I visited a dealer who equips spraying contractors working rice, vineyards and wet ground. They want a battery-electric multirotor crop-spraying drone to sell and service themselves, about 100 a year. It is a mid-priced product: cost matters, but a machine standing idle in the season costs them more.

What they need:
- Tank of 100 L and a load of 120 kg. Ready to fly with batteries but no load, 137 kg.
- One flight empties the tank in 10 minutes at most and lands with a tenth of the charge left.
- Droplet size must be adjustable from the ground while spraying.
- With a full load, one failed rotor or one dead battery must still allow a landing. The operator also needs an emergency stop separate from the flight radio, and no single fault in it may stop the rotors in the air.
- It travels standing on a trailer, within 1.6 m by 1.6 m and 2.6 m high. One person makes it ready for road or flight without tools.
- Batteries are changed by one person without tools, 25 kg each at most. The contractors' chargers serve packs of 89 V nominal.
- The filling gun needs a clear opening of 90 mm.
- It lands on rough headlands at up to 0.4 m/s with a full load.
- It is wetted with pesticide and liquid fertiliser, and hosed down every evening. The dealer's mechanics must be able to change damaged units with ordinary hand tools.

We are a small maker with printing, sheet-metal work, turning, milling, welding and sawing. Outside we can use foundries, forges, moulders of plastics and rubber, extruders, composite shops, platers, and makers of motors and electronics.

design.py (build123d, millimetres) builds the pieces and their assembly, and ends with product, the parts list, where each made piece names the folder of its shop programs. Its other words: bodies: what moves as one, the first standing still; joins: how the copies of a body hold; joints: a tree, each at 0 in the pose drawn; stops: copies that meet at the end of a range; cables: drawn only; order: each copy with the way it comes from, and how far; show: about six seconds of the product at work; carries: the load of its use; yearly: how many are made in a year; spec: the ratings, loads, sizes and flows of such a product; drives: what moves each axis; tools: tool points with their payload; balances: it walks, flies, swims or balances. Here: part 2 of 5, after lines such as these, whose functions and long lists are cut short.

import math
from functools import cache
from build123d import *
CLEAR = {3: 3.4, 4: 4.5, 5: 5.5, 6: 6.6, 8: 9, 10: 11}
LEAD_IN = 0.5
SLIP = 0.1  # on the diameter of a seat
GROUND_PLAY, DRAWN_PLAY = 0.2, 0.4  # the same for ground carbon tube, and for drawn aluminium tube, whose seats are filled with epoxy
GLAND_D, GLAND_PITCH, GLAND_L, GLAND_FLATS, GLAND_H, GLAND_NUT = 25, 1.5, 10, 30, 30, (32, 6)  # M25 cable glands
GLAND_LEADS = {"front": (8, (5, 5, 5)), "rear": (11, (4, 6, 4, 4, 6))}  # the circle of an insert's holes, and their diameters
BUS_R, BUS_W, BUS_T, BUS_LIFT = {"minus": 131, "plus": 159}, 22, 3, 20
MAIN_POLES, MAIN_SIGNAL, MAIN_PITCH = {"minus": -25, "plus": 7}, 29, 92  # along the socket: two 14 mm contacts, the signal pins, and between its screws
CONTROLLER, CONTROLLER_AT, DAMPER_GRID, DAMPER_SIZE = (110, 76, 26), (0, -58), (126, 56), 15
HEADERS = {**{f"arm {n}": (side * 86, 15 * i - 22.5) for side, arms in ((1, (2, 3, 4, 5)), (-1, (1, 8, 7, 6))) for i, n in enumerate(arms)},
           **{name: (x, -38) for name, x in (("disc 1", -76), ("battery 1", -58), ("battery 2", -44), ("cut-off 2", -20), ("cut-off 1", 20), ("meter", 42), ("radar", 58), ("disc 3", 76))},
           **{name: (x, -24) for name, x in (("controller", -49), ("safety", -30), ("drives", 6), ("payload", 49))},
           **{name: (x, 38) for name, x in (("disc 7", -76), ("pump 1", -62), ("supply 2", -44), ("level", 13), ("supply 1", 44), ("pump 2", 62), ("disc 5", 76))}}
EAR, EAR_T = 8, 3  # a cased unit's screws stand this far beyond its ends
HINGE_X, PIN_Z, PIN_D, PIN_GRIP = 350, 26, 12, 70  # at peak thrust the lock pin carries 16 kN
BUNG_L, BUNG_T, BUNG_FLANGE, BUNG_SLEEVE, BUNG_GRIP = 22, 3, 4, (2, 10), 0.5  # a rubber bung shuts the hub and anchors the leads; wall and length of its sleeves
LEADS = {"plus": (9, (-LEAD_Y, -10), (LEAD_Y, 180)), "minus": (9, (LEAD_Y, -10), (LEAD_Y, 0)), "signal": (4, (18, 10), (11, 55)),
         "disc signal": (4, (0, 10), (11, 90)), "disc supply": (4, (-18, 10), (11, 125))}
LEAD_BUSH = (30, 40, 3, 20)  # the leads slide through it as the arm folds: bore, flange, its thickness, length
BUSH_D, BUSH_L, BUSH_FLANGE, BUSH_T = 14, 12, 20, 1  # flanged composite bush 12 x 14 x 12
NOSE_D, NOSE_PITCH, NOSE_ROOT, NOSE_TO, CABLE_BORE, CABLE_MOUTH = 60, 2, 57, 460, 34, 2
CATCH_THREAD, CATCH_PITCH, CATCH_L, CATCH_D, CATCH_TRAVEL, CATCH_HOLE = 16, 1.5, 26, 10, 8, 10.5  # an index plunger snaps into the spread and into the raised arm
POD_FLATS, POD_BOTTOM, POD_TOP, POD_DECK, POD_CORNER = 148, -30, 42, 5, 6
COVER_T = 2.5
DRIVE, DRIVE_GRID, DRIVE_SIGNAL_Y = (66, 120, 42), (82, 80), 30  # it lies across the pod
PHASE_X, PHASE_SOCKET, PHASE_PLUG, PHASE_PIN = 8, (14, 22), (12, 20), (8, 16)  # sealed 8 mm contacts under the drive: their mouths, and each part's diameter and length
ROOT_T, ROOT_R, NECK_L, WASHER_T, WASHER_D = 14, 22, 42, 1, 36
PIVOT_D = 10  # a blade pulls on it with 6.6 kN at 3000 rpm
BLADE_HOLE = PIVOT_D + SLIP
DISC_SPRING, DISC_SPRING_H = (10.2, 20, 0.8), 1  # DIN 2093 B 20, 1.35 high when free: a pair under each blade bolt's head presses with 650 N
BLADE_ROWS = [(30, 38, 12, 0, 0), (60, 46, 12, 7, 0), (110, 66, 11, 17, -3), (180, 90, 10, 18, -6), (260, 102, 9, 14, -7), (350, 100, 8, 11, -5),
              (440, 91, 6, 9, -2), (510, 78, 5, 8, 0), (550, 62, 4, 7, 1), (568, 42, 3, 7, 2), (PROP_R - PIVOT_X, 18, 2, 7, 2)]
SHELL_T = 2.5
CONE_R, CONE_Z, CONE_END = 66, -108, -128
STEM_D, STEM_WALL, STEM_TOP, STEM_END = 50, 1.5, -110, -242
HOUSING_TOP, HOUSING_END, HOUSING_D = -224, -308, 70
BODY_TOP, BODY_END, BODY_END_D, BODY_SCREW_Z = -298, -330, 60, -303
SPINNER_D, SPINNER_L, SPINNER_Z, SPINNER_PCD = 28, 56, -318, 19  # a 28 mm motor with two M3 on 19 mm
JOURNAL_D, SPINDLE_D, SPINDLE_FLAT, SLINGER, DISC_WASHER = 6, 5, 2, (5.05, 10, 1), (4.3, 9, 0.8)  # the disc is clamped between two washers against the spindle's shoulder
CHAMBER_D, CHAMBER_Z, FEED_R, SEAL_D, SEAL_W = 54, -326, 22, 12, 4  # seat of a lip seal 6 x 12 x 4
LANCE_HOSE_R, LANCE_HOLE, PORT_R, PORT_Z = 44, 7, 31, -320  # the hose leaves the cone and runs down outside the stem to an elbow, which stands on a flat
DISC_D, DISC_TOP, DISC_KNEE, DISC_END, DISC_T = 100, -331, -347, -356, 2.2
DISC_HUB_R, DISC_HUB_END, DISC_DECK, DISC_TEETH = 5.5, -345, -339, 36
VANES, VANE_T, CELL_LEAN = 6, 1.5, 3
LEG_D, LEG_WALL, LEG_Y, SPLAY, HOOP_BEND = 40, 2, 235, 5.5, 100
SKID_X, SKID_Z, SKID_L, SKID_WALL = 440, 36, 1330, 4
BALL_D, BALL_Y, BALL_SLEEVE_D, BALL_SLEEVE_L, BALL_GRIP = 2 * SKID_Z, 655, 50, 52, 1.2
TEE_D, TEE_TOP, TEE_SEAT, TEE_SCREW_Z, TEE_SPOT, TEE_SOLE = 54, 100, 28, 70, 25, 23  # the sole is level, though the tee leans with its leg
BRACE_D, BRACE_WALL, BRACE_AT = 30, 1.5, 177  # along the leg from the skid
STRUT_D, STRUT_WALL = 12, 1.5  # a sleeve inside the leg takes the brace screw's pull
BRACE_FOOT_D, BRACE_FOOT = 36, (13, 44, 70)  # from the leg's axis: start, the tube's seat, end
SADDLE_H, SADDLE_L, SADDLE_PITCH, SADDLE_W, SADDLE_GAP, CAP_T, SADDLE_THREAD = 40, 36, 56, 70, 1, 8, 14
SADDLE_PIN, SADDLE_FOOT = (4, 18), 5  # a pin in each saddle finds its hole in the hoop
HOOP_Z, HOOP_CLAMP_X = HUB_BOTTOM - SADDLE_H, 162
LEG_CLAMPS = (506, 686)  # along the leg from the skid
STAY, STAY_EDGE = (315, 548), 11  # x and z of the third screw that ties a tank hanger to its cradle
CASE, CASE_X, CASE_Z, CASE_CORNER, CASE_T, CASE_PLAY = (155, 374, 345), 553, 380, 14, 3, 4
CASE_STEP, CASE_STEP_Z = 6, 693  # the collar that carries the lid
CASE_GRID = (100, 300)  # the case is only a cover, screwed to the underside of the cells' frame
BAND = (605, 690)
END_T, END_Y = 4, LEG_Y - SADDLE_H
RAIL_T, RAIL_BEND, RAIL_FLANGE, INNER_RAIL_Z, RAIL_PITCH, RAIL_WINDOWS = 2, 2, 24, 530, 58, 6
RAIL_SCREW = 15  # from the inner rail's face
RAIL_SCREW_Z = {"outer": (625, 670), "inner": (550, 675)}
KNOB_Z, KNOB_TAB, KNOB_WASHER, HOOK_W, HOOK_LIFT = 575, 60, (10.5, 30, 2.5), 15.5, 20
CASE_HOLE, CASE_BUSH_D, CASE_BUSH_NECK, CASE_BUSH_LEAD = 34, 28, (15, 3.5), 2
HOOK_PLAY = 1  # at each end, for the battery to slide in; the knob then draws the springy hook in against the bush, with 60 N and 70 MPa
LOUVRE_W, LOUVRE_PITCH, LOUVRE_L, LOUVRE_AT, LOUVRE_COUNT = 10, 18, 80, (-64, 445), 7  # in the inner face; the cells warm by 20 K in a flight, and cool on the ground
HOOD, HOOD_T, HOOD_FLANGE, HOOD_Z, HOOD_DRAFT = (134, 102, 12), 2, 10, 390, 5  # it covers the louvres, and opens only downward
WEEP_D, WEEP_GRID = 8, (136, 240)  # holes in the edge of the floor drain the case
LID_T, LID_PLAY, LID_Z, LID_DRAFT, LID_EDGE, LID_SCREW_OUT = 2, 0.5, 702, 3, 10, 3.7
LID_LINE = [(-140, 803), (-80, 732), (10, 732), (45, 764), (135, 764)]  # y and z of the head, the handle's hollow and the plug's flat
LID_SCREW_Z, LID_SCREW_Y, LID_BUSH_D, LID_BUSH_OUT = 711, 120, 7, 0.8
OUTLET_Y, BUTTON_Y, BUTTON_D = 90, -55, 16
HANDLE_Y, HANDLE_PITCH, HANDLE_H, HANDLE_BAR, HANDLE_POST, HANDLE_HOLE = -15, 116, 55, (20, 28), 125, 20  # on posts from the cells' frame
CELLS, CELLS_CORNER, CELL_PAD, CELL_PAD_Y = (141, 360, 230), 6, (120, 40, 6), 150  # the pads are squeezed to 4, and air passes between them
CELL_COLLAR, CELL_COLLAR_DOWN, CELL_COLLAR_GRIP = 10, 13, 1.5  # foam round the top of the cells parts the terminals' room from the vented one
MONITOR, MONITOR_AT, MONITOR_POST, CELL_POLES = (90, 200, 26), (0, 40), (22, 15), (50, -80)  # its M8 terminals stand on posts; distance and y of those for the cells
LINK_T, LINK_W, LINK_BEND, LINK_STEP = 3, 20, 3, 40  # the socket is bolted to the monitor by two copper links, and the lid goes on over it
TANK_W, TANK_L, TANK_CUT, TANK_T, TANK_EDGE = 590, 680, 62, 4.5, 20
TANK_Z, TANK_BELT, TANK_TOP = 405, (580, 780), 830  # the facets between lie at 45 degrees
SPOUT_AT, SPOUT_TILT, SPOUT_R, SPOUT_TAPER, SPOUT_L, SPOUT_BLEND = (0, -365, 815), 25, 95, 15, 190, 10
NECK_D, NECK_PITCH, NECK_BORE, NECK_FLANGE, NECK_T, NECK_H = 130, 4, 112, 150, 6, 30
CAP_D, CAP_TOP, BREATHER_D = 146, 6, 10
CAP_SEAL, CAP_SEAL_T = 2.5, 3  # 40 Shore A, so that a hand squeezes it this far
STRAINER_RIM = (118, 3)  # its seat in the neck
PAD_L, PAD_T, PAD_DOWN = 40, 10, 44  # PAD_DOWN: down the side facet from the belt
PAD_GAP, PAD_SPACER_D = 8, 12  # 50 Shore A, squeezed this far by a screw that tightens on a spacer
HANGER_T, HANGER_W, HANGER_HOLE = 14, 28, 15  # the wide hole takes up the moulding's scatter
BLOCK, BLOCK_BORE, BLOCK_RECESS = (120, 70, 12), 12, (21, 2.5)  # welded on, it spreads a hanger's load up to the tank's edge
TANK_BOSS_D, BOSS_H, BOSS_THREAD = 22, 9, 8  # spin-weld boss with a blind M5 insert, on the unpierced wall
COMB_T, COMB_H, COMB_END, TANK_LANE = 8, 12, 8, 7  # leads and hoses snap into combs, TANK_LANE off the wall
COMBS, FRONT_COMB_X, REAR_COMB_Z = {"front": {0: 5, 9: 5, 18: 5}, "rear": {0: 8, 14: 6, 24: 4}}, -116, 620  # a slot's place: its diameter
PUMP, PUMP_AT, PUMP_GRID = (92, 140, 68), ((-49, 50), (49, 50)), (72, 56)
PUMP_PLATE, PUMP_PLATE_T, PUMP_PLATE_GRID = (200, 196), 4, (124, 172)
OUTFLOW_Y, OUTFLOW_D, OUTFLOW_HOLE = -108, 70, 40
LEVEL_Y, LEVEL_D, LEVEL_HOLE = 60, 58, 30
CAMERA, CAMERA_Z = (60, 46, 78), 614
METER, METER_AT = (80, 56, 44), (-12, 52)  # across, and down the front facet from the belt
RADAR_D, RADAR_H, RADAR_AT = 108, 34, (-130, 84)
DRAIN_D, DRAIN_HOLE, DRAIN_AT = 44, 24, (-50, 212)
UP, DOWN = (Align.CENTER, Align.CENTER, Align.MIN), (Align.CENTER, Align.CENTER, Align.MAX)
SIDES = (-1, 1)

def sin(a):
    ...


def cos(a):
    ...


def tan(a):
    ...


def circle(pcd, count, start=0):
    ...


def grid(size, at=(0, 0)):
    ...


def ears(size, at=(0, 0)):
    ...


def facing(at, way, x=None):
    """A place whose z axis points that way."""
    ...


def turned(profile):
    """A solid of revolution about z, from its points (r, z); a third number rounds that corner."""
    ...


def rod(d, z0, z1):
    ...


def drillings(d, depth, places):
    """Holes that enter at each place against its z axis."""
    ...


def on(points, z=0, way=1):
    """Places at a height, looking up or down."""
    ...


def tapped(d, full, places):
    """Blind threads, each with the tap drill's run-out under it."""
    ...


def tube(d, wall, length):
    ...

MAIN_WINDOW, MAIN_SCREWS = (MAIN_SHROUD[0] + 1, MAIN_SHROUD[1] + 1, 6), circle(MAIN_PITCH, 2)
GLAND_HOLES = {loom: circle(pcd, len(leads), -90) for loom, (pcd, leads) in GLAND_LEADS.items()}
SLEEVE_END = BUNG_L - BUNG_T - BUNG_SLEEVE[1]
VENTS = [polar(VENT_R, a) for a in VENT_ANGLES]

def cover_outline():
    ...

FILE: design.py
def blade(lift):
    """Along +x from its pivot, leading edge toward +y; it pulls toward lift * z."""
    with BuildPart() as part:
        for x, chord, thick, angle, sweep in BLADE_ROWS:
            foil = min(angle / 7, 1)
            points = [(chord / 2 * cos(t), thick / 2 * sin(t) * (1 + 0.45 * foil * cos(t)) + 0.025 * foil * chord * sin(t) ** 2) for t in range(0, 360, 30)]
            with BuildSketch(Plane.YZ.offset(x)):
                with BuildLine():
                    Spline(*[(sweep + u * cos(angle) - v * sin(angle), lift * (u * sin(angle) + v * cos(angle))) for u, v in points], periodic=True)
                make_face()
        loft()
        with BuildSketch() as root:
            Circle(ROOT_R)
            Rectangle(NECK_L, 2 * ROOT_R, align=(Align.MIN, Align.CENTER))
            fillet(root.vertices().group_by(Axis.X)[-1], 4)
            Circle(BLADE_HOLE / 2, mode=Mode.SUBTRACT)
        extrude(amount=ROOT_T / 2, both=True)
    return part.part


def make_upper_blade():
    return blade(1)


def make_lower_blade():
    return blade(-1)


# ================================================================ lance
DRAFT = tan(1.1)
STEM_SEAT = STEM_D / 2 + 0.05
SPINNER_SCREWS = circle(SPINNER_PCD, 2, 90)
BODY_SCREW_WAYS = [(0, s, 0) for s in SIDES]
BODY_SPIGOT = HOUSING_D / 2 - SHELL_T - 0.45
PORT, PORT_FLAT_Z, SLINGER_Z = facing((PORT_R, 0, PORT_Z), (1, 0, 0), (0, 0, 1)), HOUSING_END + 2, DISC_TOP + SLINGER[2]


def hose_way():
    return Pos(LANCE_HOSE_R, 0) * rod(LANCE_HOLE, CONE_Z / 2, CONE_Z + 18)


def make_lance_cone():
    """Closes an upright pod from below and carries the stem."""
    under, grip = POD_BOTTOM - COVER_T, STEM_TOP - CONE_END
    neck, slope = STEM_SEAT + SHELL_T + 0.6, SHELL_T * 1.1
    with BuildPart() as part:
        with BuildSketch(Plane.XY.offset(under)):
            add(cover_outline())
            Circle(CONE_R - slope - 1, mode=Mode.SUBTRACT)
        extrude(amount=COVER_T)
        add(turned([(CONE_R + 3, under + 1), (CONE_R + 3, under), (CONE_R, under, 2), (neck, CONE_Z, 10), (neck - 0.4, CONE_END), (STEM_SEAT + grip * DRAFT, CONE_END),
                    (STEM_SEAT, STEM_TOP), (STEM_SEAT - 3, STEM_TOP), (STEM_SEAT - 3, STEM_TOP + 2), (neck - slope, STEM_TOP + 2, 1.5), (CONE_R - slope - 1, under - 2, 3),
                    (CONE_R - slope - 1, under + 1)]))
        add(hose_way(), mode=Mode.SUBTRACT)
    return part.part


def make_lance_stem():
    with BuildPart() as part:
        with BuildSketch():
            Circle(STEM_D / 2)
            Circle(STEM_D / 2 - STEM_WALL, mode=Mode.SUBTRACT)
        extrude(amount=STEM_TOP - STEM_END)
    return part.part


def housing_shell():
    neck, r, knee = STEM_SEAT + SHELL_T, HOUSING_D / 2, STEM_END - 10
    lean = (knee - HOUSING_END) * DRAFT
    return turned([(STEM_SEAT + (HOUSING_TOP - STEM_END) * DRAFT, HOUSING_TOP), (neck, HOUSING_TOP), (neck + 0.4, STEM_END + 2, 6), (r - lean, knee, 10), (r, HOUSING_END),
                   (r - SHELL_T, HOUSING_END), (r - SHELL_T - lean, knee - 1, 7.5), (STEM_SEAT + 1, STEM_END - 2.5, 1.5), (STEM_SEAT - 3, STEM_END - 2.5),
                   (STEM_SEAT - 3, STEM_END), (STEM_SEAT, STEM_END)])


def make_nozzle_housing():
    with BuildPart() as part:
        add(housing_shell())
        add(drillings(CLEAR[3], 6, [facing((0, w[1] * HOUSING_D / 2, BODY_SCREW_Z), w) for w in BODY_SCREW_WAYS]), mode=Mode.SUBTRACT)
    return part.part


def body_profile():
    """Outside from the top down, and the inside from the bottom up."""
    c, r, well, bore, seal = LEAD_IN, HOUSING_D / 2, SPINNER_D / 2 + 0.1, JOURNAL_D / 2 + 0.1, SPINNER_Z - SEAL_W
    outside = [(BODY_SPIGOT - c, BODY_TOP), (BODY_SPIGOT, BODY_TOP - c), (BODY_SPIGOT, HOUSING_END), (r, HOUSING_END), (r, HOUSING_END - 4), (BODY_END_D / 2, BODY_END)]
    inside = [(CHAMBER_D / 2, BODY_END), (CHAMBER_D / 2, CHAMBER_Z), (bore, CHAMBER_Z), (bore, seal), (SEAL_D / 2, seal), (SEAL_D / 2, SPINNER_Z - c),
              (SEAL_D / 2 + c, SPINNER_Z), (well, SPINNER_Z), (well, BODY_TOP - c), (well + c, BODY_TOP)]
    return outside, inside


def make_nozzle_body():
    """The motor stands on it in thermal paste, and the liquid carries the heat away."""
    with BuildPart() as part:
        add(turned(sum(body_profile(), [])))
        add(drillings(CLEAR[3], SPINNER_Z - CHAMBER_Z, on(SPINNER_SCREWS, SPINNER_Z)), mode=Mode.SUBTRACT)
        with Locations((PORT_R, 0, PORT_FLAT_Z)):  # the flat, on which a spanner reaches the elbow's hexagon
            Box(HOUSING_D, HOUSING_D, PORT_FLAT_Z - BODY_END, align=(Align.MIN, Align.CENTER, Align.MAX), mode=Mode.SUBTRACT)
        for way_in in (*tapped(6, 7, [PORT]), Pos(FEED_R, 0) * rod(4, CHAMBER_Z, PORT_Z)):  # the liquid's way from the elbow to the disc
            add(way_in, mode=Mode.SUBTRACT)
        add(tapped(3, 8, [facing((0, w[1] * BODY_SPIGOT, BODY_SCREW_Z), w) for w in BODY_SCREW_WAYS]), mode=Mode.SUBTRACT)
    return part.part


def disc_openings():
    """The keyed bore, the cells between the vanes and the gaps between the rim's teeth.

    The vanes catch the jet and throw it on the cells' outer wall, which leans so that it runs down onto the dish."""
    with BuildPart() as part:
        with BuildSketch(Plane.XY.offset(DISC_HUB_END)):
            Circle(SPINDLE_D / 2 + 0.02)
            with Locations((SPINDLE_FLAT + 0.02, 0)):
                Rectangle(SPINDLE_D, SPINDLE_D, align=(Align.MIN, Align.CENTER), mode=Mode.SUBTRACT)
        extrude(amount=DISC_TOP - DISC_HUB_END)
        with BuildSketch(Plane.XY.offset(DISC_DECK - DISC_T)) as cells:
            Circle(BODY_END_D / 2 - VANE_T)
            Circle(DISC_HUB_R + 0.3, mode=Mode.SUBTRACT)
            with PolarLocations(0, VANES):
                Rectangle(BODY_END_D, VANE_T, align=(Align.MIN, Align.CENTER), mode=Mode.SUBTRACT)
            fillet(cells.vertices(), 1)
        extrude(amount=DISC_TOP - DISC_DECK + DISC_T, taper=CELL_LEAN)
        with Locations((0, 0, DISC_END)), PolarLocations(DISC_D / 2 - 1, DISC_TEETH, 180 / DISC_TEETH):
            Box(4, 3, 2.5, align=UP)
    return part.part


def disc_blank():
    r, neck, floor = DISC_D / 2, BODY_END_D / 2, DISC_DECK - DISC_T
    return turned([(0, DISC_TOP), (neck, DISC_TOP), (neck + 0.2, DISC_DECK, 0.8), (r - 4, DISC_KNEE + 3, 4), (r - 0.2, DISC_KNEE, 3), (r, DISC_END), (r - DISC_T, DISC_END),
                   (r - DISC_T - 0.2, DISC_KNEE - 1, 1), (r - 5, DISC_KNEE + 1, 2), (neck, floor, 4), (DISC_HUB_R, floor), (DISC_HUB_R - 0.1, DISC_HUB_END), (0, DISC_HUB_END)])


def make_atomiser_disc():
    with BuildPart() as part:
        add(disc_blank())
        add(disc_openings(), mode=Mode.SUBTRACT)
    return part.part


def make_atomiser_motor():
    with BuildPart() as part:
        add(rod(SPINNER_D, SPINNER_Z, SPINNER_Z + SPINNER_L))
        chamfer(part.edges().sort_by(Axis.Z)[-1], 2)
        add([rod(JOURNAL_D + 0.06, SPINNER_Z, SPINNER_Z + 30), *drillings(3, 6, on(SPINNER_SCREWS, SPINNER_Z, -1))], mode=Mode.SUBTRACT)
    return part.part


def make_atomiser_spindle():
    with BuildPart() as part:
        add([rod(JOURNAL_D, SPINNER_Z + 29.9, SLINGER_Z), rod(SPINDLE_D, SLINGER_Z, DISC_HUB_END + 0.5), rod(4, DISC_TOP, DISC_HUB_END - 8)])
        with Locations((SPINDLE_FLAT, 0, DISC_TOP)):
            Box(SPINDLE_D, SPINDLE_D, 30, align=(Align.MIN, Align.CENTER, Align.MAX), mode=Mode.SUBTRACT)
    return part.part


# ================================================================ landing gear
LEG_SEAT, SKID_SEAT, FOOT_HOLLOW = LEG_D + DRAWN_PLAY, LEG_D + GROUND_PLAY, LEG_D + SLIP
HOOP_CORNER = SKID_X - (HOOP_Z - SKID_Z) * tan(SPLAY)
HOOP_TANGENT = HOOP_BEND * tan((90 - SPLAY) / 2)
LEG_STRAIGHT = (HOOP_Z - SKID_Z) / cos(SPLAY) - HOOP_TANGENT - TEE_SEAT
LEG_HOLES = {TEE_SCREW_Z: CLEAR[5], BRACE_AT: CLEAR[8]}
SKID_HOLES = (-LEG_Y, LEG_Y)
STRUT_OUT = 0.5
STRUT_L = STRUT_OUT + LEG_D / 2 + math.sqrt((LEG_D / 2 - LEG_WALL) ** 2 - (STRUT_D / 2) ** 2)


def on_leg(along, out=0.0):
    """x and z of a point of the right leg: along it from the skid, and outward from its axis."""
    return SKID_X - along * sin(SPLAY) + out * cos(SPLAY), SKID_Z + along * cos(SPLAY) + out * sin(SPLAY)


def leg_hole(along, side):
    x, z = on_leg(along, LEG_D / 2)
    return facing((side * x, 0, z), (side * cos(SPLAY), 0, sin(SPLAY)))


BRACE_L = 2 * (on_leg(BRACE_AT)[0] - BRACE_FOOT[1])
PIN_SEATS = [*on(circle(2 * HOOP_CLAMP_X, 2), HOOP_Z + LEG_D / 2), *[facing((s * x, LEG_D / 2, z), (0, 1, 0)) for x, z in map(on_leg, LEG_CLAMPS) for s in SIDES]]


def make_leg_hoop():
    x, z = on_leg(TEE_SEAT)
    with BuildPart() as part:
        with BuildLine(Plane.XZ) as path:
            FilletPolyline((x, z), (HOOP_CORNER, HOOP_Z), (-HOOP_CORNER, HOOP_Z), (-x, z), radius=HOOP_BEND)
        with BuildSketch(Plane(origin=(x, 0, z), z_dir=(-sin(SPLAY), 0, cos(SPLAY)))):
            Circle(LEG_D / 2)
            Circle(LEG_D / 2 - LEG_WALL, mode=Mode.SUBTRACT)
        sweep(path=path.line)
        for along, d in LEG_HOLES.items():
            add([leg_hole(along, side) * rod(d, 1, -LEG_D - 1) for side in SIDES], mode=Mode.SUBTRACT)
        add([leg_hole(BRACE_AT, side) * rod(STRUT_D + SLIP, 1, -LEG_D / 2) for side in SIDES], mode=Mode.SUBTRACT)
        add([at * rod(CLEAR[4], 1, -2 * LEG_WALL) for at in PIN_SEATS], mode=Mode.SUBTRACT)
    return part.part


def make_brace_sleeve():
    with BuildPart() as part:
        with BuildSketch():
            Circle(STRUT_D / 2)
            Circle(STRUT_D / 2 - STRUT_WALL, mode=Mode.SUBTRACT)
        extrude(amount=STRUT_L)
    return part.part


def make_skid():
    with BuildPart() as part:
        with BuildSketch(Plane.XZ):
            Circle(LEG_D / 2)
            Circle(LEG_D / 2 - SKID_WALL, mode=Mode.SUBTRACT)
        extrude(amount=SKID_L / 2, both=True)
        chamfer([end.outer_wire().edge() for end in part.faces().filter_by(Plane.XZ)], 1)
        with Locations(*[(0, y) for y in SKID_HOLES]):
            Cylinder(CLEAR[5] / 2, 2 * LEG_D, rotation=(0, 90, 0), mode=Mode.SUBTRACT)
    return part.part


def make_skid_cap():
    """Origin in the ball's middle; the skid comes in from -z."""
    bore = LEG_D / 2 - BALL_GRIP / 2
    with BuildPart() as part:
        Sphere(BALL_D / 2)
        add(turned([(0, 0), (BALL_SLEEVE_D / 2 + 1, 0), (BALL_SLEEVE_D / 2 - 1, -BALL_SLEEVE_L), (0, -BALL_SLEEVE_L)]))
        add(turned([(0, SKID_L / 2 - BALL_Y), (bore, SKID_L / 2 - BALL_Y), (bore, 1 - BALL_SLEEVE_L), (bore + 1, -BALL_SLEEVE_L), (0, -BALL_SLEEVE_L)]), mode=Mode.SUBTRACT)
    return part.part


def make_skid_tee():
    """Origin on the skid's axis, z up the leg, x outward."""
    r, seat = TEE_D / 2, LEG_SEAT / 2
    with BuildPart() as part:
        with BuildSketch(Plane.XZ):
            with BuildLine():
                Polyline((0, -r), (0, TEE_SEAT), (seat, TEE_SEAT), (seat, TEE_TOP - 1), (seat + 1, TEE_TOP), (r - 3, TEE_TOP), (r, TEE_TOP - 6), (r, 0))
                RadiusArc((r, 0), (0, -r), r)
            make_face()
        revolve(axis=Axis.Z)
        split(bisect_by=Plane.XY.rotated((0, SPLAY, 0)).offset(-TEE_SOLE))
        Cylinder(SKID_SEAT / 2, 2 * TEE_D, rotation=(90, 0, 0), mode=Mode.SUBTRACT)
        for z in (0, TEE_SCREW_Z):
            add([facing((0, 0, z), (1, 0, 0)) * hole for hole in (rod(11, TEE_SPOT, TEE_D), rod(CLEAR[5], 0, TEE_D), rod(5, 0, -TEE_D))], mode=Mode.SUBTRACT)
    return part.part


def make_brace():
    with BuildPart() as part:
        with BuildSketch(Plane.YZ):
            Circle(BRACE_D / 2)
            Circle(BRACE_D / 2 - BRACE_WALL, mode=Mode.SUBTRACT)
        extrude(amount=BRACE_L / 2, both=True)
    return part.part


def foot_profile():
    """Outside from the leg on, and the socket from its mouth in."""
    r, seat, (start, floor, end) = BRACE_FOOT_D / 2, (BRACE_D + DRAWN_PLAY) / 2, BRACE_FOOT
    return [(r, start), (r, end - 3), (r - 1.5, end)], [(seat + LEAD_IN, end), (seat, end - LEAD_IN), (seat, floor)]


def make_brace_foot():
    """Origin on the leg's axis, z along the brace, x up."""
    with BuildPart() as part:
        add(turned([(0, BRACE_FOOT[0]), *sum(foot_profile(), []), (0, BRACE_FOOT[1])]))
        Cylinder(FOOT_HOLLOW / 2, 2 * LEG_D, rotation=(0, 90 - SPLAY, 0), mode=Mode.SUBTRACT)
        Cylinder(8 / 2, BRACE_FOOT[1] + 3, rotation=(0, -SPLAY, 0), align=UP, mode=Mode.SUBTRACT)
    return part.part


def saddle_section():
    """The tube's axis is the origin; the foot lies toward -y."""
    with BuildSketch() as section:
        with Locations((0, -SADDLE_GAP / 2)):
            RectangleRounded(SADDLE_W, SADDLE_H - SADDLE_GAP / 2, 2, align=(Align.CENTER, Align.MAX))
        Circle(LEG_D / 2, mode=Mode.SUBTRACT)
        with Locations((0, SADDLE_FOOT - SADDLE_H)):
            RectangleRounded(LEG_D, 10, 3, align=(Align.CENTER, Align.MIN), mode=Mode.SUBTRACT)
    return section.sketch


def cap_section():
    with BuildSketch() as section:
        Circle(LEG_D / 2 + 4)
        with Locations((0, SADDLE_GAP / 2)):
            Rectangle(SADDLE_W, SADDLE_W, align=(Align.CENTER, Align.MIN), mode=Mode.INTERSECT)
            RectangleRounded(SADDLE_W, CAP_T, 2, align=(Align.CENTER, Align.MIN))
        Circle(LEG_D / 2, mode=Mode.SUBTRACT)
    return section.sketch


def clamp_holes(y, way):
    return [facing((s * SADDLE_PITCH / 2, y, 0), (0, way, 0)) for s in SIDES]


SADDLE_THREADS = clamp_holes(-SADDLE_H, -1) + clamp_holes(-SADDLE_GAP / 2, 1)
CAP_SCREWS = clamp_holes(SADDLE_GAP / 2 + CAP_T, 1)
SADDLE_PIN_AT = facing((0, SADDLE_FOOT - SADDLE_H, 0), (0, 1, 0))  # the pin is pressed through the web until it stands on the foot


def make_clamp_saddle():
    with BuildPart() as part:
        with BuildSketch():
            add(saddle_section())
        extrude(amount=SADDLE_L / 2, both=True)
        add([*tapped(6, SADDLE_THREAD, SADDLE_THREADS), SADDLE_PIN_AT * rod(SADDLE_PIN[0], 0, SADDLE_PIN[1])], mode=Mode.SUBTRACT)
    return part.part


def make_clamp_cap():
    with BuildPart() as part:
        with BuildSketch():
            add(cap_section())
        extrude(amount=SADDLE_L / 2, both=True)
        add(drillings(CLEAR[6], CAP_T, CAP_SCREWS), mode=Mode.SUBTRACT)
    return part.part


# ================================================================ cradles and batteries
RAIL_X = {"outer": CASE_X + CASE[0] / 2 + LID_BUSH_OUT, "inner": CASE_X - CASE[0] / 2 - CASE_PLAY}
RAIL_FROM = {"outer": BAND[0], "inner": INNER_RAIL_Z}
RAIL_TAPS = [(RAIL_X["inner"] - RAIL_SCREW, z) for z in RAIL_SCREW_Z["inner"]]
GUARD_SCREWS = [(s * 2 * RAIL_PITCH, z) for s in SIDES for z in RAIL_SCREW_Z["outer"]]  # in the outer rail's web
LEG_SCREWS = [on_leg(along, s * SADDLE_PITCH / 2) for along in LEG_CLAMPS for s in SIDES]
HANGER_SCREWS = [*LEG_SCREWS[:2], STAY]
RAIL_L = {"outer": CASE[1], "inner": 2 * (END_Y - END_T)}
BAND_WINDOWS = {BAND[0] + 25: 24, BAND[1] - 25: 24}  # height of the middle: height


def make_cradle_end():
    """Drawn flat: x as on the right side, y is the height."""
    low, high = LEG_CLAMPS[0] - SADDLE_L / 2 - 4, LEG_CLAMPS[1] + SADDLE_L / 2 + 14
    half, outer, inner = SADDLE_W / 2 + 3, RAIL_X["outer"] + RAIL_FLANGE, RAIL_X["inner"]
    with BuildPart() as part:
        with BuildSketch() as plate:
            Polygon(on_leg(low, -half), (inner, on_leg(low, -half)[1] + 10), (inner, BAND[0]), (CASE_X - KNOB_TAB / 2, BAND[0]), (CASE_X - KNOB_TAB / 2, KNOB_Z - KNOB_TAB / 2),
                    (CASE_X + KNOB_TAB / 2, KNOB_Z - KNOB_TAB / 2), (CASE_X + KNOB_TAB / 2, BAND[0]), (outer, BAND[0]), (outer, BAND[1]), (inner - 14, BAND[1]),
                    on_leg(high, half + 12), on_leg(high, -half), on_leg(LEG_CLAMPS[0] + SADDLE_L, -half),
                    *[(STAY[0] - STAY_EDGE, STAY[1] - s * STAY_EDGE) for s in SIDES], align=None)
            with Locations((CASE_X, KNOB_Z + HOOK_LIFT / 2)):  # the hook: its seat, and its mouth to the outside
                SlotCenterToCenter(HOOK_LIFT, HOOK_W, rotation=90, mode=Mode.SUBTRACT)
                Rectangle(KNOB_TAB, BAND[0] - KNOB_Z - HOOK_LIFT / 2, align=(Align.MIN, Align.MIN), mode=Mode.SUBTRACT)
            fillet([v for v in plate.vertices() if abs(v.X - CASE_X) > HOOK_W or v.X > CASE_X and v.Y > KNOB_Z], 6)
            for z, height in BAND_WINDOWS.items():
                with Locations(*[(CASE_X + s * 50, z) for s in SIDES]):
                    RectangleRounded(42, height, 5, mode=Mode.SUBTRACT)
            for d, points in ((CLEAR[6], [*LEG_SCREWS, STAY]), (4, RAIL_TAPS)):
                with Locations(*points):
                    Circle(d / 2, mode=Mode.SUBTRACT)
        extrude(amount=END_T / 2, both=True)
    return part.part


def rail_windows(rail):
    """In the rail's web: x along it, y the height."""
    height = BAND[1] - RAIL_FROM[rail]
    rows = round(height / 85)
    with BuildSketch() as windows:
        with Locations((0, RAIL_FROM[rail] + height / 2)), GridLocations(RAIL_PITCH, height / rows - 10, RAIL_WINDOWS, rows):
            RectangleRounded(38, 46, 6)
        if rail == "outer":
            with Locations(*GUARD_SCREWS):
                Circle(CLEAR[4] / 2)
    return windows.sketch


def cradle_rail(rail):
    """A channel along x, whose web's outer face lies on y = 0 and whose flanges point to +y."""
    length = RAIL_L[rail]
    with BuildPart() as part:
        with BuildSketch(Plane.XY.offset(RAIL_FROM[rail])):
            RectangleRounded(length, 2 * RAIL_FLANGE, RAIL_BEND + RAIL_T, align=(Align.CENTER, Align.MIN))
            with Locations((0, RAIL_T)):
                RectangleRounded(length - 2 * RAIL_T, 2 * RAIL_FLANGE, RAIL_BEND, align=(Align.CENTER, Align.MIN), mode=Mode.SUBTRACT)
            Rectangle(length, 2 * RAIL_FLANGE, mode=Mode.INTERSECT)
        extrude(amount=BAND[1] - RAIL_FROM[rail])
        with BuildSketch(Plane.XZ):
            add(rail_windows(rail))
        extrude(amount=RAIL_T, both=True, mode=Mode.SUBTRACT)
        if rail == "inner":
            with Locations(*[(0, RAIL_SCREW, z) for z in RAIL_SCREW_Z[rail]]):
                Cylinder(CLEAR[4] / 2, length, rotation=(0, 90, 0), mode=Mode.SUBTRACT)
    return part.part


def make_outer_rail():
    return cradle_rail("outer")


def make_inner_rail():
    return cradle_rail("inner")


CASE_TOP = CASE_Z + CASE[2]
CASE_MOUTH = (CASE[0] - 2 * CASE_T, CASE[1] - 2 * CASE_T)
KNOB_SEATS = [facing((0, s * CASE[1] / 2, KNOB_Z), (0, s, 0)) for s in SIDES]
LID_SCREWS = [facing((s * (CASE[0] / 2 + CASE_STEP), y, LID_SCREW_Z), (s, 0, 0)) for s in SIDES for y in (-LID_SCREW_Y, LID_SCREW_Y)]
GUARD_SEATS = [facing((CASE[0] / 2, y, z), (1, 0, 0)) for y, z in GUARD_SCREWS]
CASE_SCREWS, HANDLE_POSTS = on(grid(CASE_GRID), CASE_Z, -1), [(s * HANDLE_PITCH / 2, HANDLE_Y) for s in SIDES]
LOUVRES = [(LOUVRE_AT[0] + (i - (LOUVRE_COUNT - 1) / 2) * LOUVRE_PITCH, LOUVRE_AT[1]) for i in range(LOUVRE_COUNT)]  # y and z
CASE_HOLES = [(CASE_HOLE, KNOB_SEATS), (LID_BUSH_D, LID_SCREWS + GUARD_SEATS), (CLEAR[5], CASE_SCREWS), (WEEP_D, on(grid(WEEP_GRID), CASE_Z, -1))]
HOLLOW_Z, OUTLET_Z = LID_LINE[1][1], LID_LINE[-1][1]
LID_HOLES = [(HANDLE_HOLE, on(HANDLE_POSTS, HOLLOW_Z + LID_T)), (BUTTON_D + 0.5, on([(0, BUTTON_Y)], HOLLOW_Z + LID_T)),
             (CLEAR[5], on([(x, OUTLET_Y) for x, _ in MAIN_SCREWS], OUTLET_Z + LID_T))]
CELLS_Z = CASE_Z + CASE_T
CELLS_TOP = CELLS_Z + CELLS[2]
LINK_Z = CELLS_TOP + MONITOR[2] + MONITOR_POST[1]
LINK_H = OUTLET_Z - BUS_LIFT - LINK_Z

LINK_FEET = {pole: OUTLET_Y - math.copysign(math.sqrt(LINK_STEP**2 - x**2), x) for pole, x in MAIN_POLES.items()}  # on the middle line, so that the socket may face either way


def case_body(inset):
    """As it stands on the right side; the left battery is turned round."""
    shoulder = CASE_STEP_Z + inset * tan(22.5)
    with BuildPart() as part:
        for z, grow in ((CASE_Z + inset, 0), (shoulder, 0), (shoulder + CASE_STEP, CASE_STEP), (CASE_TOP - inset, CASE_STEP)):
            with BuildSketch(Plane.XY.offset(z)):
                RectangleRounded(CASE[0] + 2 * (grow - inset), CASE[1] + 2 * (grow - inset), CASE_CORNER + grow - inset)
        loft(ruled=True)
        fillet(part.faces().sort_by(Axis.Z)[0].edges() + part.faces().sort_by(Axis.Z)[-1].edges(), 8 - inset)
    return part.part


def make_battery_case():
    with BuildPart() as part:
        add(case_body(0))
        add(case_body(CASE_T), mode=Mode.SUBTRACT)
        with BuildSketch(Plane.XY.offset(CASE_TOP)):
            RectangleRounded(*CASE_MOUTH, CASE_CORNER - CASE_T)
        extrude(amount=-2 * CASE_T, mode=Mode.SUBTRACT)
        with BuildSketch(Plane.YZ.offset(-CASE[0] / 2)), Locations(*LOUVRES):
            SlotOverall(LOUVRE_L, LOUVRE_W, rotation=90)
        extrude(amount=2 * CASE_T, both=True, mode=Mode.SUBTRACT)
        for d, seats in CASE_HOLES:
            add(drillings(d, 2 * CASE_T, seats), mode=Mode.SUBTRACT)
    return part.part


def hood_body(grow):
    """The inside of two hoods that lie mouth to mouth, or with grow their outside."""
    wide, high, deep = HOOD
    with BuildPart() as part:
        with BuildSketch():
            RectangleRounded(wide + 2 * grow, 2 * (high + grow), 10 + grow)
        extrude(amount=deep + grow, taper=HOOD_DRAFT)
        fillet(part.faces().sort_by(Axis.Z)[-1].edges(), 4 + grow)
    return part.part


def make_vent_hood():
    """Its flange is welded on the case, z = 0; its mouth lies on y = 0."""
    with BuildPart() as part:
        Box(HOOD[0] + 2 * HOOD_FLANGE, 2 * (HOOD[1] + HOOD_FLANGE), HOOD_T, align=UP)
        add(hood_body(HOOD_T))
        add(hood_body(0), mode=Mode.SUBTRACT)
        split(bisect_by=Plane.XZ, keep=Keep.BOTTOM)
    return part.part


def case_bush_profile():
    """From the neck to the cell frame; z = 0 in the case's outer face."""
    r, (neck, length), c = CASE_BUSH_D / 2, CASE_BUSH_NECK, CASE_BUSH_LEAD
    shoulder = CASE_PLAY - HOOK_PLAY
    return [(neck / 2, shoulder + length), (neck / 2, shoulder), (r - c, shoulder), (r, shoulder - c), (r, (CELLS[1] - CASE[1]) / 2)]


def make_case_bush():
    """It passes free through the case. Its neck lies in the hook, and through it a knob clamps the hook to the cells' frame."""
    profile = case_bush_profile()
    with BuildPart() as part:
        add(turned([(KNOB_WASHER[0] / 2, profile[0][1]), *profile, (KNOB_WASHER[0] / 2, profile[-1][1])]))
    return part.part


def lid_body(grow, below=0):
    """The lid's inside, or with grow its outside."""
    foot = LID_Z - below

    def half(size, z):
        return size / 2 + CASE_STEP + LID_PLAY + (CASE_TOP - z) * tan(LID_DRAFT)

    head, heel, top = LID_LINE[0][1], CASE_TOP + 8, LID_LINE[0][1] + 10
    line = [(half(CASE[1], foot - 30), foot - 30), (half(CASE[1], heel), heel), *reversed(LID_LINE), (-half(CASE[1], head), head), (-half(CASE[1], foot - 30), foot - 30)]
    with BuildPart() as part:
        with BuildSketch(Plane.YZ) as side:
            Polygon(*line, align=None)
            fillet(side.vertices().filter_by(lambda v: v.Y > foot), LID_EDGE + 6)
            if grow:
                offset(amount=grow)
        extrude(amount=CASE[0], both=True)
        with BuildSketch(Plane.XZ):
            Polygon(*[(s * (half(CASE[0], z) + grow), z) for s, z in ((1, foot), (1, top), (-1, top), (-1, foot))], align=None)
        extrude(amount=CASE[1], both=True, mode=Mode.INTERSECT)
        fillet(part.edges().filter_by(lambda e: abs(e.center().X) > CASE[0] / 4 and e.center().Z > foot + 0.1), LID_EDGE + grow)
    return part.part


def make_battery_lid():
    with BuildPart() as part:
        add(lid_body(LID_T))
        add(lid_body(0, below=1), mode=Mode.SUBTRACT)
        add([at * rod(CLEAR[4], 0, 10) for at in LID_SCREWS], mode=Mode.SUBTRACT)
        for d, seats in LID_HOLES:
            add(drillings(d, 2 * LID_T, seats), mode=Mode.SUBTRACT)
        with BuildSketch(Plane.XY.offset(OUTLET_Z)), Locations((0, OUTLET_Y)):
            RectangleRounded(*MAIN_WINDOW)
        extrude(amount=2 * LID_T, both=True, mode=Mode.SUBTRACT)
    return part.part


def make_cell_pad():
    with BuildPart() as part:
        with BuildSketch():
            RectangleRounded(*CELL_PAD[:2], 10)
        extrude(amount=CELL_PAD[2])
    return part.part


def make_cell_collar():
    inset = CASE_T - CELL_COLLAR_GRIP
    with BuildPart() as part:
        with BuildSketch():
            RectangleRounded(CASE[0] - 2 * inset, CASE[1] - 2 * inset, CASE_CORNER - inset)
            RectangleRounded(*CELLS[:2], CELLS_CORNER, mode=Mode.SUBTRACT)
        extrude(amount=CELL_COLLAR)
    return part.part


def make_pack_link():
    """Its foot lies on the monitor's post, z = 0, and its head, LINK_STEP along x, under the socket's terminal."""
    end, middle = LINK_W / 2, LINK_STEP / 2
    with BuildPart() as part:
        with BuildSketch(Plane.XZ) as side:
            Polygon((-end, 0), (middle + LINK_T / 2, 0), (middle + LINK_T / 2, LINK_H - LINK_T), (LINK_STEP + end, LINK_H - LINK_T), (LINK_STEP + end, LINK_H),
                    (middle - LINK_T / 2, LINK_H), (middle - LINK_T / 2, LINK_T), (-end, LINK_T), align=None)
            for levels, radius in (((0, LINK_H), LINK_BEND + LINK_T), ((LINK_T, LINK_H - LINK_T), LINK_BEND)):
                fillet([v for v in side.vertices() if abs(abs(v.X - middle) - LINK_T / 2) < 0.01 and round(v.Y, 2) in levels], radius)
        extrude(amount=LINK_W / 2, both=True)
        add(drillings(CLEAR[8], LINK_T, [Pos(0, 0, LINK_T), Pos(LINK_STEP, 0, LINK_H)]), mode=Mode.SUBTRACT)
    return part.part


# ================================================================ tank
SPOUT = Pos(SPOUT_AT) * Rot(SPOUT_TILT, 0, 0)
PAD_Y = END_Y - END_T - HANGER_W / 2


def on_front(across, down):
    return facing((across, -TANK_L / 2 + down * sin(45), TANK_BELT[0] - down * cos(45)), (0, -1, -1), (1, 0, 0))


def on_side(side, along, down):
    return facing((side * (TANK_W / 2 - down * sin(45)), along, TANK_BELT[0] - down * cos(45)), (side, 0, -1), (0, 1, 0))


PAD_SEATS = [on_side(side, s * PAD_Y, PAD_DOWN) for side in SIDES for s in SIDES]
CAMERA_SEAT = facing((0, -TANK_L / 2, CAMERA_Z), (0, -1, 0), (1, 0, 0))
METER_SEAT, RADAR_SEAT, DRAIN_SEAT = on_front(*METER_AT), on_front(*RADAR_AT) * Rot(0, 0, 135), on_side(1, *DRAIN_AT)
PUMP_PLATE_AT = (0, PUMP_AT[0][1])
PUMP_SCREWS = [p for at in PUMP_AT for p in grid(PUMP_GRID, at)]
OUTFLOW_SEAT, LEVEL_SEAT = on([(0, OUTFLOW_Y)], TANK_Z, -1)[0], Pos(0, LEVEL_Y, TANK_TOP)
DEVICE_SEATS = [seat * Pos(*p) for seat, size in ((CAMERA_SEAT, CAMERA), (METER_SEAT, METER), (RADAR_SEAT, (RADAR_D,)), (LEVEL_SEAT, (LEVEL_D,))) for p in ears(size)]
PLATE_SEATS = on(grid(PUMP_PLATE_GRID, PUMP_PLATE_AT), TANK_Z, -1)
TANK_HOLES = [(OUTFLOW_HOLE, [OUTFLOW_SEAT]), (LEVEL_HOLE, [LEVEL_SEAT]), (DRAIN_HOLE, [DRAIN_SEAT])]


@cache
def tank_body(inset):
    knee = TANK_EDGE * tan(22.5)
    belt = (TANK_BELT[0] + knee, TANK_BELT[1] - knee)
    with BuildPart() as part:
        for z in (TANK_Z + TANK_EDGE, *belt, TANK_TOP - TANK_EDGE):
            back = TANK_EDGE + max(belt[0] - z, z - belt[1], 0)
            with BuildSketch(Plane.XY.offset(z)) as level:
                Rectangle(TANK_W - 2 * back, TANK_L - 2 * back)
                chamfer(level.vertices(), TANK_CUT - TANK_EDGE / 2)
        loft(ruled=True)
        offset(amount=TANK_EDGE - inset, kind=Kind.ARC)
        r = SPOUT_R - inset / cos(SPOUT_TAPER) - inset * tan(SPOUT_TAPER)
        with BuildPart(mode=Mode.PRIVATE) as spout:
            add(turned([(0, -inset), (r + 4, -inset), (r + 4 - SPOUT_L * tan(SPOUT_TAPER), -inset - SPOUT_L), (0, -inset - SPOUT_L)]))
            fillet(spout.edges().sort_by(Axis.Z)[-1], 14 - inset)
        add(SPOUT * Rot(0, 0, 90) * spout.part)
        fillet(part.faces().filter_by(GeomType.CONE).edges().filter_by(lambda e: e.geom_type not in (GeomType.LINE, GeomType.CIRCLE)), SPOUT_BLEND + inset)
    return part.part


def make_tank():
    with BuildPart() as part:
        add(tank_body(0))
        add(tank_body(TANK_T), mode=Mode.SUBTRACT)
        for d, seats in [(NECK_BORE, [SPOUT]), *TANK_HOLES]:
            add([at * rod(d, 1, -TANK_T - 1) for at in seats], mode=Mode.SUBTRACT)
    return part.part


def neck_profile():
    r, relief = NECK_D / 2, NECK_D / 2 - NECK_PITCH * 0.7
    return [(NECK_FLANGE / 2, 0), (NECK_FLANGE / 2, NECK_T), (relief, NECK_T), (relief, NECK_T + 6), (r, NECK_T + 6), (r, NECK_H - 2), (r - 2, NECK_H)]


NECK_SEAT = [(STRAINER_RIM[0] / 2, NECK_H), (STRAINER_RIM[0] / 2, NECK_H - STRAINER_RIM[1]), (NECK_BORE / 2, NECK_H - STRAINER_RIM[1])]


def make_tank_neck():
    with BuildPart() as part:
        add(turned([(NECK_BORE / 2, 0), *neck_profile(), *NECK_SEAT]))
    return part.part


CAP_RIM, CAP_FLOOR = NECK_T + 3, NECK_H + CAP_SEAL
CAP_RELIEF, CAP_FLUTES, FLUTE_D = 6, 12, 10


def make_tank_cap():
    r, top = NECK_D / 2, CAP_FLOOR + CAP_TOP
    with BuildPart() as part:
        add(turned([(r, CAP_RIM), (CAP_D / 2, CAP_RIM), (CAP_D / 2, top - 3), (CAP_D / 2 - 3, top), (BREATHER_D / 2, top), (BREATHER_D / 2, CAP_FLOOR),
                    (r + 0.5, CAP_FLOOR), (r + 0.5, CAP_FLOOR - CAP_RELIEF), (r, CAP_FLOOR - CAP_RELIEF)]))
        add(drillings(FLUTE_D + 4, top - CAP_RIM, on(circle(CAP_D + FLUTE_D, CAP_FLUTES), top)), mode=Mode.SUBTRACT)
    return part.part


def make_cap_seal():
    with BuildPart() as part:
        with BuildSketch():
            Circle(NECK_D / 2 + 0.7)  # squeezed into the cap's thread relief
            Circle(NECK_BORE / 2, mode=Mode.SUBTRACT)
        extrude(amount=CAP_SEAL_T)
    return part.part


def make_tank_block():
    """Its insert goes in from the face that is then welded to the tank."""
    with BuildPart() as part:
        Box(*BLOCK, align=UP)
        add([rod(BLOCK_BORE, 0, BLOCK[2]), rod(BLOCK_RECESS[0], 0, BLOCK_RECESS[1])], mode=Mode.SUBTRACT)
    return part.part


def throat(d):
    return round(0.8 * d)


def comb(slots):
    """Its foot lies on z = 0, and the leads run along y."""
    with BuildPart() as part:
        with BuildSketch(Plane.XZ):
            with Locations((-COMB_END, 0)):
                Rectangle(max(slots) + 2 * COMB_END, COMB_H, align=(Align.MIN, Align.MIN))
            for x, d in slots.items():
                with Locations((x, TANK_LANE)):
                    Circle(d / 2, mode=Mode.SUBTRACT)
                    Rectangle(throat(d), COMB_H, align=(Align.CENTER, Align.MIN), mode=Mode.SUBTRACT)
        extrude(amount=COMB_T / 2, both=True)
    return part.part


def make_front_comb():
    return comb(COMBS["front"])


def make_rear_comb():
    return comb(COMBS["rear"])


def make_tank_pad():
    with BuildPart() as part:
        with BuildSketch():
            RectangleRounded(HANGER_W, PAD_L, 4)
            Circle(PAD_SPACER_D / 2, mode=Mode.SUBTRACT)
        extrude(amount=PAD_T)
    return part.part


HANGER_OUT = BLOCK[2] + PAD_GAP
HANGER_SEAT = on_side(1, 0, PAD_DOWN) * Pos(0, 0, HANGER_OUT)


def hanger_outline():
    """x as on the right side, y is the height: a bar from the lower leg clamp, with a seat under the tank's facet."""
    corners = ((2 - PAD_L, 0), (PAD_L / 2, 0), (PAD_L / 2, HANGER_T), (2 - PAD_L / 2, HANGER_T))  # down the facet, and out from the seat
    seat = [(p.X, p.Z) for down, out in corners for p in [(on_side(1, 0, PAD_DOWN + down) * Pos(0, 0, HANGER_OUT + out)).position]]
    bar = [on_leg(LEG_CLAMPS[0] + along * STAY_EDGE, out * (SADDLE_PITCH / 2 + STAY_EDGE)) for along, out in ((-1, -1), (-1, 1), (1, 1))]
    with BuildSketch() as outline:
        Polygon(*seat, *bar, align=None)
        fillet(outline.vertices().sort_by_distance(seat[-1])[0], 8)
    return outline.sketch


def make_tank_hanger():
    with BuildPart() as part:
        with BuildSketch(Plane.XZ):
            add(hanger_outline())
            with Locations(*HANGER_SCREWS):
                Circle(CLEAR[6] / 2, mode=Mode.SUBTRACT)
        extrude(amount=HANGER_W / 2, both=True)
        add(HANGER_SEAT * rod(HANGER_HOLE, 0, HANGER_T), mode=Mode.SUBTRACT)
    return part.part


def make_pump_plate():
    with BuildPart() as part:
        with BuildSketch():
            with Locations(PUMP_PLATE_AT):
                RectangleRounded(*PUMP_PLATE, 16)
            for d, points in ((CLEAR[5], grid(PUMP_PLATE_GRID, PUMP_PLATE_AT)), (4, PUMP_SCREWS)):
                with Locations(*points):
                    Circle(d / 2, mode=Mode.SUBTRACT)
        extrude(amount=PUMP_PLATE_T)
    return part.part


# ================================================================ bought parts
HEADS = {"ISO4762": {3: (5.5, 3, 2.5), 4: (7, 4, 3), 5: (8.5, 5, 4), 6: (10, 6, 5), 8: (13, 8, 6), 10: (16, 10, 8)},  # diameter, height, key
         "ISO7380": {3: (5.7, 1.65, 2), 4: (7.6, 2.2, 2.5), 5: (9.5, 2.75, 3), 6: (10.5, 3.3, 4), 8: (14, 4.4, 5)}}
NUTS = {4: (7, 3.2, 5), 6: (10, 5.2, 7), 8: (13, 6.8, 9.2), 10: (16, 8.4, 11.4)}  # ISO 10511: across flats, hexagon, height
# Stainless A4-80. Leg clamps and pod collars are drawn up to 3.5 N m, and the other M6 screws to 8; the shaft screws to 15.
SCREWS = {"Plate screw": ("ISO7380", 6, 12), "Post screw": ("ISO7380", 6, 16), "Dome screw": ("ISO7380", 4, 12), "Unit screw": ("ISO7380", 4, 8),
          "Controller screw": ("ISO7380", 4, 6), "Board screw": ("ISO7380", 3, 6), "Cross screw": ("ISO7380", 6, 12),
          "Tail screw": ("ISO7380", 6, 16), "Collar screw": ("ISO4762", 6, 30), "Drive screw": ("ISO4762", 4, 8), "Cover screw": ("ISO7380", 4, 10),
          "Foot screw": ("ISO4762", 6, 16), "Shaft screw": ("ISO7380", 8, 16), "Propeller screw": ("ISO4762", 6, 50),
          "Atomiser screw": ("ISO7380", 3, 12), "Housing screw": ("ISO7380", 3, 8), "Tee screw": ("ISO7380", 5, 50), "Brace screw": ("ISO7380", 8, 60),
          "Clamp screw": ("ISO4762", 6, 20), "Saddle screw": ("ISO4762", 6, 16), "Hanger screw": ("ISO4762", 6, 40),
          "Rail screw": ("ISO7380", 4, 6), "Lid screw": ("ISO7380", 4, 10), "Monitor screw": ("ISO7380", 4, 8),
          "Tank screw": ("ISO4762", 8, 35), "Device screw": ("ISO7380", 5, 10), "Pump screw": ("ISO4762", 4, 8),
          "Bus screw": ("ISO7380", 6, 12), "Terminal screw": ("ISO7380", 8, 12), "Tap screw": ("ISO7380", 4, 6), "Socket screw": ("ISO7380", 5, 10),
          "Lead clamp screw": ("ISO7380", 6, 30), "Case screw": ("ISO7380", 5, 10), "Guard screw": ("ISO7380", 4, 8), "Handle screw": ("ISO4762", 8, 25),
          "Link screw": ("ISO7380", 8, 12)}
# ISO 7379, so that no thread lies in a shear plane, and the nut tightens on the shoulder: shoulder, its length, thread, its length, head, its height, key
SHOULDER_SCREWS = {"Hinge bolt": (PIN_D, PIN_GRIP, 10, 16, 18, 8, 6), "Blade bolt": (PIVOT_D, 30, 8, 13, 16, 7, 5)}
HINGE_WASHER, NUT_WASHER, SEAL_WASHER = (10.5, 20, 2), (8.4, 16, 1.6), (3.2, 7, 0.5)
PANEL_NUT_T, KNOB_STUD, KNOB_THREAD, PIN_TIP, SET_SCREW_L = 4, 35, 20, 11, 6
LID_BUSH_IN, HANDLE_SEAT, CATCH_NUT = -CASE_T - 2, 12, (24, 8)
OUTFLOW_H, LEVEL_H, BARB, SOCKET_OUT, ELBOW_REACH = 44, 16, 12, 4, 21


def hexagon(flats, z0, z1):
    with BuildPart() as part:
        with BuildSketch(Plane.XY.offset(z0)):
            RegularPolygon(flats / 2, 6, major_radius=False)
        extrude(amount=z1 - z0)
    return part.part


def block(size, z=0, corner=4):
    with BuildPart() as part:
        with BuildSketch(Plane.XY.offset(z)):
            RectangleRounded(size[0], size[1], corner)
        extrude(amount=size[2])
    return part.part


def solid(*adds, less=()):
    with BuildPart() as part:
        for shape in adds:
            add(shape)
        for shape in less:
            add(shape, mode=Mode.SUBTRACT)
    return part.part


def make_screw(name):
    standard, d, length = SCREWS[name]
    head, high, key = HEADS[standard][d]
    crown = [(head / 2, 0.9 * high), (0.45 * head, high)] if standard == "ISO4762" else [(head / 2, 0.15 * high), (0.42 * head, 0.55 * high), (0.3 * head, high)]
    return solid(turned([(0, -length), (d / 2 - 0.5, -length), (d / 2, 0.5 - length), (d / 2, 0), (head / 2, 0), *crown, (0, high)]), less=[hexagon(key, 0.45 * high, high)])


def make_shoulder_screw(name):
    shoulder, length, d, stud, head, high, key = SHOULDER_SCREWS[name]
    return solid(rod(head, 0, high), rod(shoulder - 0.02, 0, -length), rod(d, -length, -length - stud), less=[hexagon(key, 0.4 * high, high)])


def make_set_screw():
    return solid(turned([(0, -SET_SCREW_L), (1.5, -SET_SCREW_L), (2, 0.5 - SET_SCREW_L), (2, 0), (0, 0)]), less=[hexagon(2, -2, 0)])


def make_locknut(d):
    flats, hexagon_h, high = NUTS[d]
    return solid(hexagon(flats, 0, hexagon_h), rod(flats * 0.93, hexagon_h, high), less=[rod(d, 0, high)])


def make_panel_nut(d):
    return solid(hexagon(d + 6, 0, PANEL_NUT_T), less=[rod(d, 0, PANEL_NUT_T)])


def make_washer(bore, d, t):
    return tube(d, (d - bore) / 2, t)


def make_standoff(d, flats, high, stud):
    return solid(hexagon(flats, 0, high), rod(d, 0, -stud), less=[rod(d, high, high - 2 * d)])


def make_damper():
    return solid(rod(DAMPER_SIZE, 0, DAMPER_SIZE), rod(4, 0, -10), less=[rod(4, DAMPER_SIZE, DAMPER_SIZE - 4)])


def make_grommet(hole, bore, panel):
    """A flange above the panel, and a tapered lip that snaps through it."""
    r = hole / 2
    return turned([(bore / 2, 2), (r + 3.5, 2), (r + 3.5, 0), (r, 0), (r, -panel), (r + 1, -panel), (r - 0.5, -panel - 2.5), (bore / 2, -panel - 2.5)])


def make_gland(loom):
    """Its sealing ring lies on the panel, z = 0, and its insert has a hole for each lead."""
    r = GLAND_FLATS / 2
    ways = [Pos(*at) * rod(d, -GLAND_L, GLAND_H) for d, at in zip(GLAND_LEADS[loom][1], GLAND_HOLES[loom])]
    return solid(turned([(0, -GLAND_L), (GLAND_D / 2, -GLAND_L), (GLAND_D / 2, 0), (r - 0.5, 0), (r - 0.5, GLAND_H, 4), (0, GLAND_H)]),
                 hexagon(GLAND_FLATS, 1, 7), hexagon(GLAND_FLATS, 12, 22), less=ways)


def make_gland_nut():
    flats, high = GLAND_NUT
    return solid(hexagon(flats, 0, high), less=[rod(GLAND_D, 0, high)])


def make_membrane_vent():
    return solid(hexagon(13, 0, 4), rod(12, 4, 7), rod(8, 0, -7), less=[rod(4, 5, -7)])


def make_lead_bush():
    bore, flange, t, length = LEAD_BUSH
    return turned([(bore / 2, t, t - 0.5), (flange / 2, t, 1), (flange / 2, 0), (CABLE_BORE / 2, 0), (CABLE_BORE / 2, -length), (bore / 2, -length, 1.5)])


def make_blanking_pin():
    d = LEADS["disc supply"][0]
    return solid(rod(d + 3, 0, 2), rod(d, 0, SLEEVE_END - BUNG_L))


def make_blade_spring():
    """Two discs rim to rim, as fitted."""
    (bore, d, t), h = DISC_SPRING, DISC_SPRING_H
    return turned([(bore / 2, 0), (d / 2, h - t), (d / 2, h + t), (bore / 2, 2 * h), (bore / 2, 2 * h - t), (d / 2 - 0.5, h), (bore / 2, t)])


def make_hinge_bush():
    return solid(rod(BUSH_FLANGE, 0, BUSH_T), rod(BUSH_D, 0, BUSH_T - BUSH_L), less=[rod(PIN_D + 0.06, BUSH_T, -BUSH_L)])


def make_lock_pin():
    r, tip = PIN_D / 2 - 0.02, -PIN_GRIP - PIN_TIP
    return turned([(0, tip), (r - 1.8, tip), (r, tip + 1.8), (r, 0), (8.5, 0), (8.5, 3), (14, 3, 1.5), (14, 21, 1.5), (5, 21), (5, 26), (0, 26)])


def make_catch_body():
    return solid(rod(CATCH_THREAD, 0, -CATCH_L), hexagon(19, 0, 8), less=[rod(CATCH_D + 0.06, 8, -CATCH_L)])


def make_catch_nut():
    flats, high = CATCH_NUT
    return solid(hexagon(flats, 0, high), less=[rod(CATCH_THREAD, 0, high)])


def make_catch_pin():
    r, tip = CATCH_D / 2, -CATCH_L - CATCH_TRAVEL
    return turned([(0, tip), (r - 0.8, tip), (r, tip + 0.8), (r, 8.3), (9.6, 8.3), (9.6, 18, 8), (15.5, 25, 3), (15.5, 31, 4), (7, 37.3, 8), (0, 37.3)])


def make_spindle_seal():
    r, lip = SEAL_D / 2, JOURNAL_D / 2 - 0.1
    return turned([(r, 0), (r, SEAL_W), (lip + 0.5, SEAL_W), (lip, SEAL_W - 0.5), (lip + 0.7, SEAL_W - 1.5), (lip, 1), (lip + 0.5, 0)])


def make_handle():
    """A bow of oval bar, counterbored from above."""
    thick, wide = HANDLE_BAR
    feet = circle(HANDLE_PITCH, 2)
    with BuildPart() as part:
        with BuildLine(Plane.XZ) as path:
            FilletPolyline(feet[0], *[(x, HANDLE_H - thick / 2) for x, _ in feet], feet[1], radius=thick)
        with BuildSketch(), Locations(feet[0]):
            Ellipse(thick / 2, wide / 2)
        sweep(path=path.line)
        for d, floor in ((CLEAR[8], 0), (14, HANDLE_SEAT)):
            add(drillings(d, HANDLE_H - floor, on(feet, HANDLE_H)), mode=Mode.SUBTRACT)
    return part.part


def make_breather():
    r = BREATHER_D / 2
    return solid(make_grommet(BREATHER_D, 5, CAP_TOP), turned([(0, -CAP_TOP - 2), (r - 1, -CAP_TOP - 2), (1, -CAP_TOP - 10), (0, -CAP_TOP - 10)]))


def make_tank_boss():
    return solid(rod(TANK_BOSS_D, 0, BOSS_H), less=[rod(5, BOSS_H, BOSS_H - BOSS_THREAD)])


def make_block_insert():
    return solid(rod(BLOCK_RECESS[0] - 1, BLOCK_RECESS[1] - 2, BLOCK_RECESS[1]), rod(BLOCK_BORE, BLOCK_RECESS[1], BLOCK[2]), less=[rod(8, 0, BLOCK[2])])


def make_star_knob():
    return solid(rod(18, 0, 17), rod(50, 17, 34), rod(10, 0, -KNOB_STUD), less=drillings(16, 17, on(circle(58, 7), 34)))


def cased(size, screws, d, sockets, fins=0):
    """A cased unit on z = 0, with a lug at each screw and a keyed socket at each (x, side)."""
    with BuildPart() as part:
        add(block(size))
        with BuildSketch():
            for y in {y for _, y in screws}:
                with Locations((0, y)):
                    SlotCenterToCenter(2 * screws[-1][0], 3 * d)
            with Locations(*screws):
                Circle(CLEAR[d] / 2, mode=Mode.SUBTRACT)
        extrude(amount=EAR_T)
        if fins:
            with Locations((0, 0, size[2])), GridLocations(0, size[1] / (fins + 1), 1, fins):
                Box(size[0], size[1] / (2 * fins + 2), 4, align=DOWN, mode=Mode.SUBTRACT)
        for x, side in sockets.values():
            with Locations((x, side * size[1] / 2, size[2] / 2)):
                Box(10, 2 * SOCKET_OUT, 8)
                with Locations((0, side * SOCKET_OUT / 2, 4)):
                    Box(2, SOCKET_OUT, 2)
    return part.part


CONTROL_HEADERS = ("controller", "safety", "drives", "payload")
SOCKETS = {"converter": {"in": (25, 1), "out": (-25, 1)},
           "pump supply": {"in": (62, -1), "pump 1": (-62, 1), "pump 2": (62, 1), "disc 1": (-20, -1), "disc 3": (20, -1), "disc 5": (20, 1), "disc 7": (-20, 1)},
           "controller": {**{name: (HEADERS[name][0], 1) for name in CONTROL_HEADERS}, "radio": (28, 1), "receiver": (0, -1)},
           "radio": {"aerial 1": (-26, 1), "camera": (-9, 1), "controller": (9, 1), "aerial 2": (26, 1)},
           "cut-off": {"board": (-8, -1), "aerial": (8, -1)},
           "monitor": {"cells": (-12, -1), "button": (12, -1), "data": (0, 1)}, "camera": {"radio": (-15, 1)}, "meter": {"board": (-25, 1)}}
METER_PORTS, PUMP_PORT_Z, OUTFLOW_PORTS, OUTFLOW_PORT_Z, RADAR_GLAND = (-30, -10, 10, 30), 40, (-11, 11), 30, (-25, 12)
DRIVE_INLET = facing((-DRIVE[0] / 2, 0, DRIVE[2] / 2), (-1, 0, 0), (0, 0, 1))
PHASES = [facing((PHASE_X, -y, DRIVE[2] + PHASE_PLUG[0] / 2 + 0.5), (1, 0, 0)) for _, y in VENTS[:3]]
CELL_TERMINALS = [(s * CELL_POLES[0] / 2, CELL_POLES[1]) for s in SIDES]
MONITOR_TERMINALS = on([*CELL_TERMINALS, *[(0, y - MONITOR_AT[1]) for y in LINK_FEET.values()]], MONITOR[2] + MONITOR_POST[1])
CRIMP_D, CRIMP_END = 14, 36
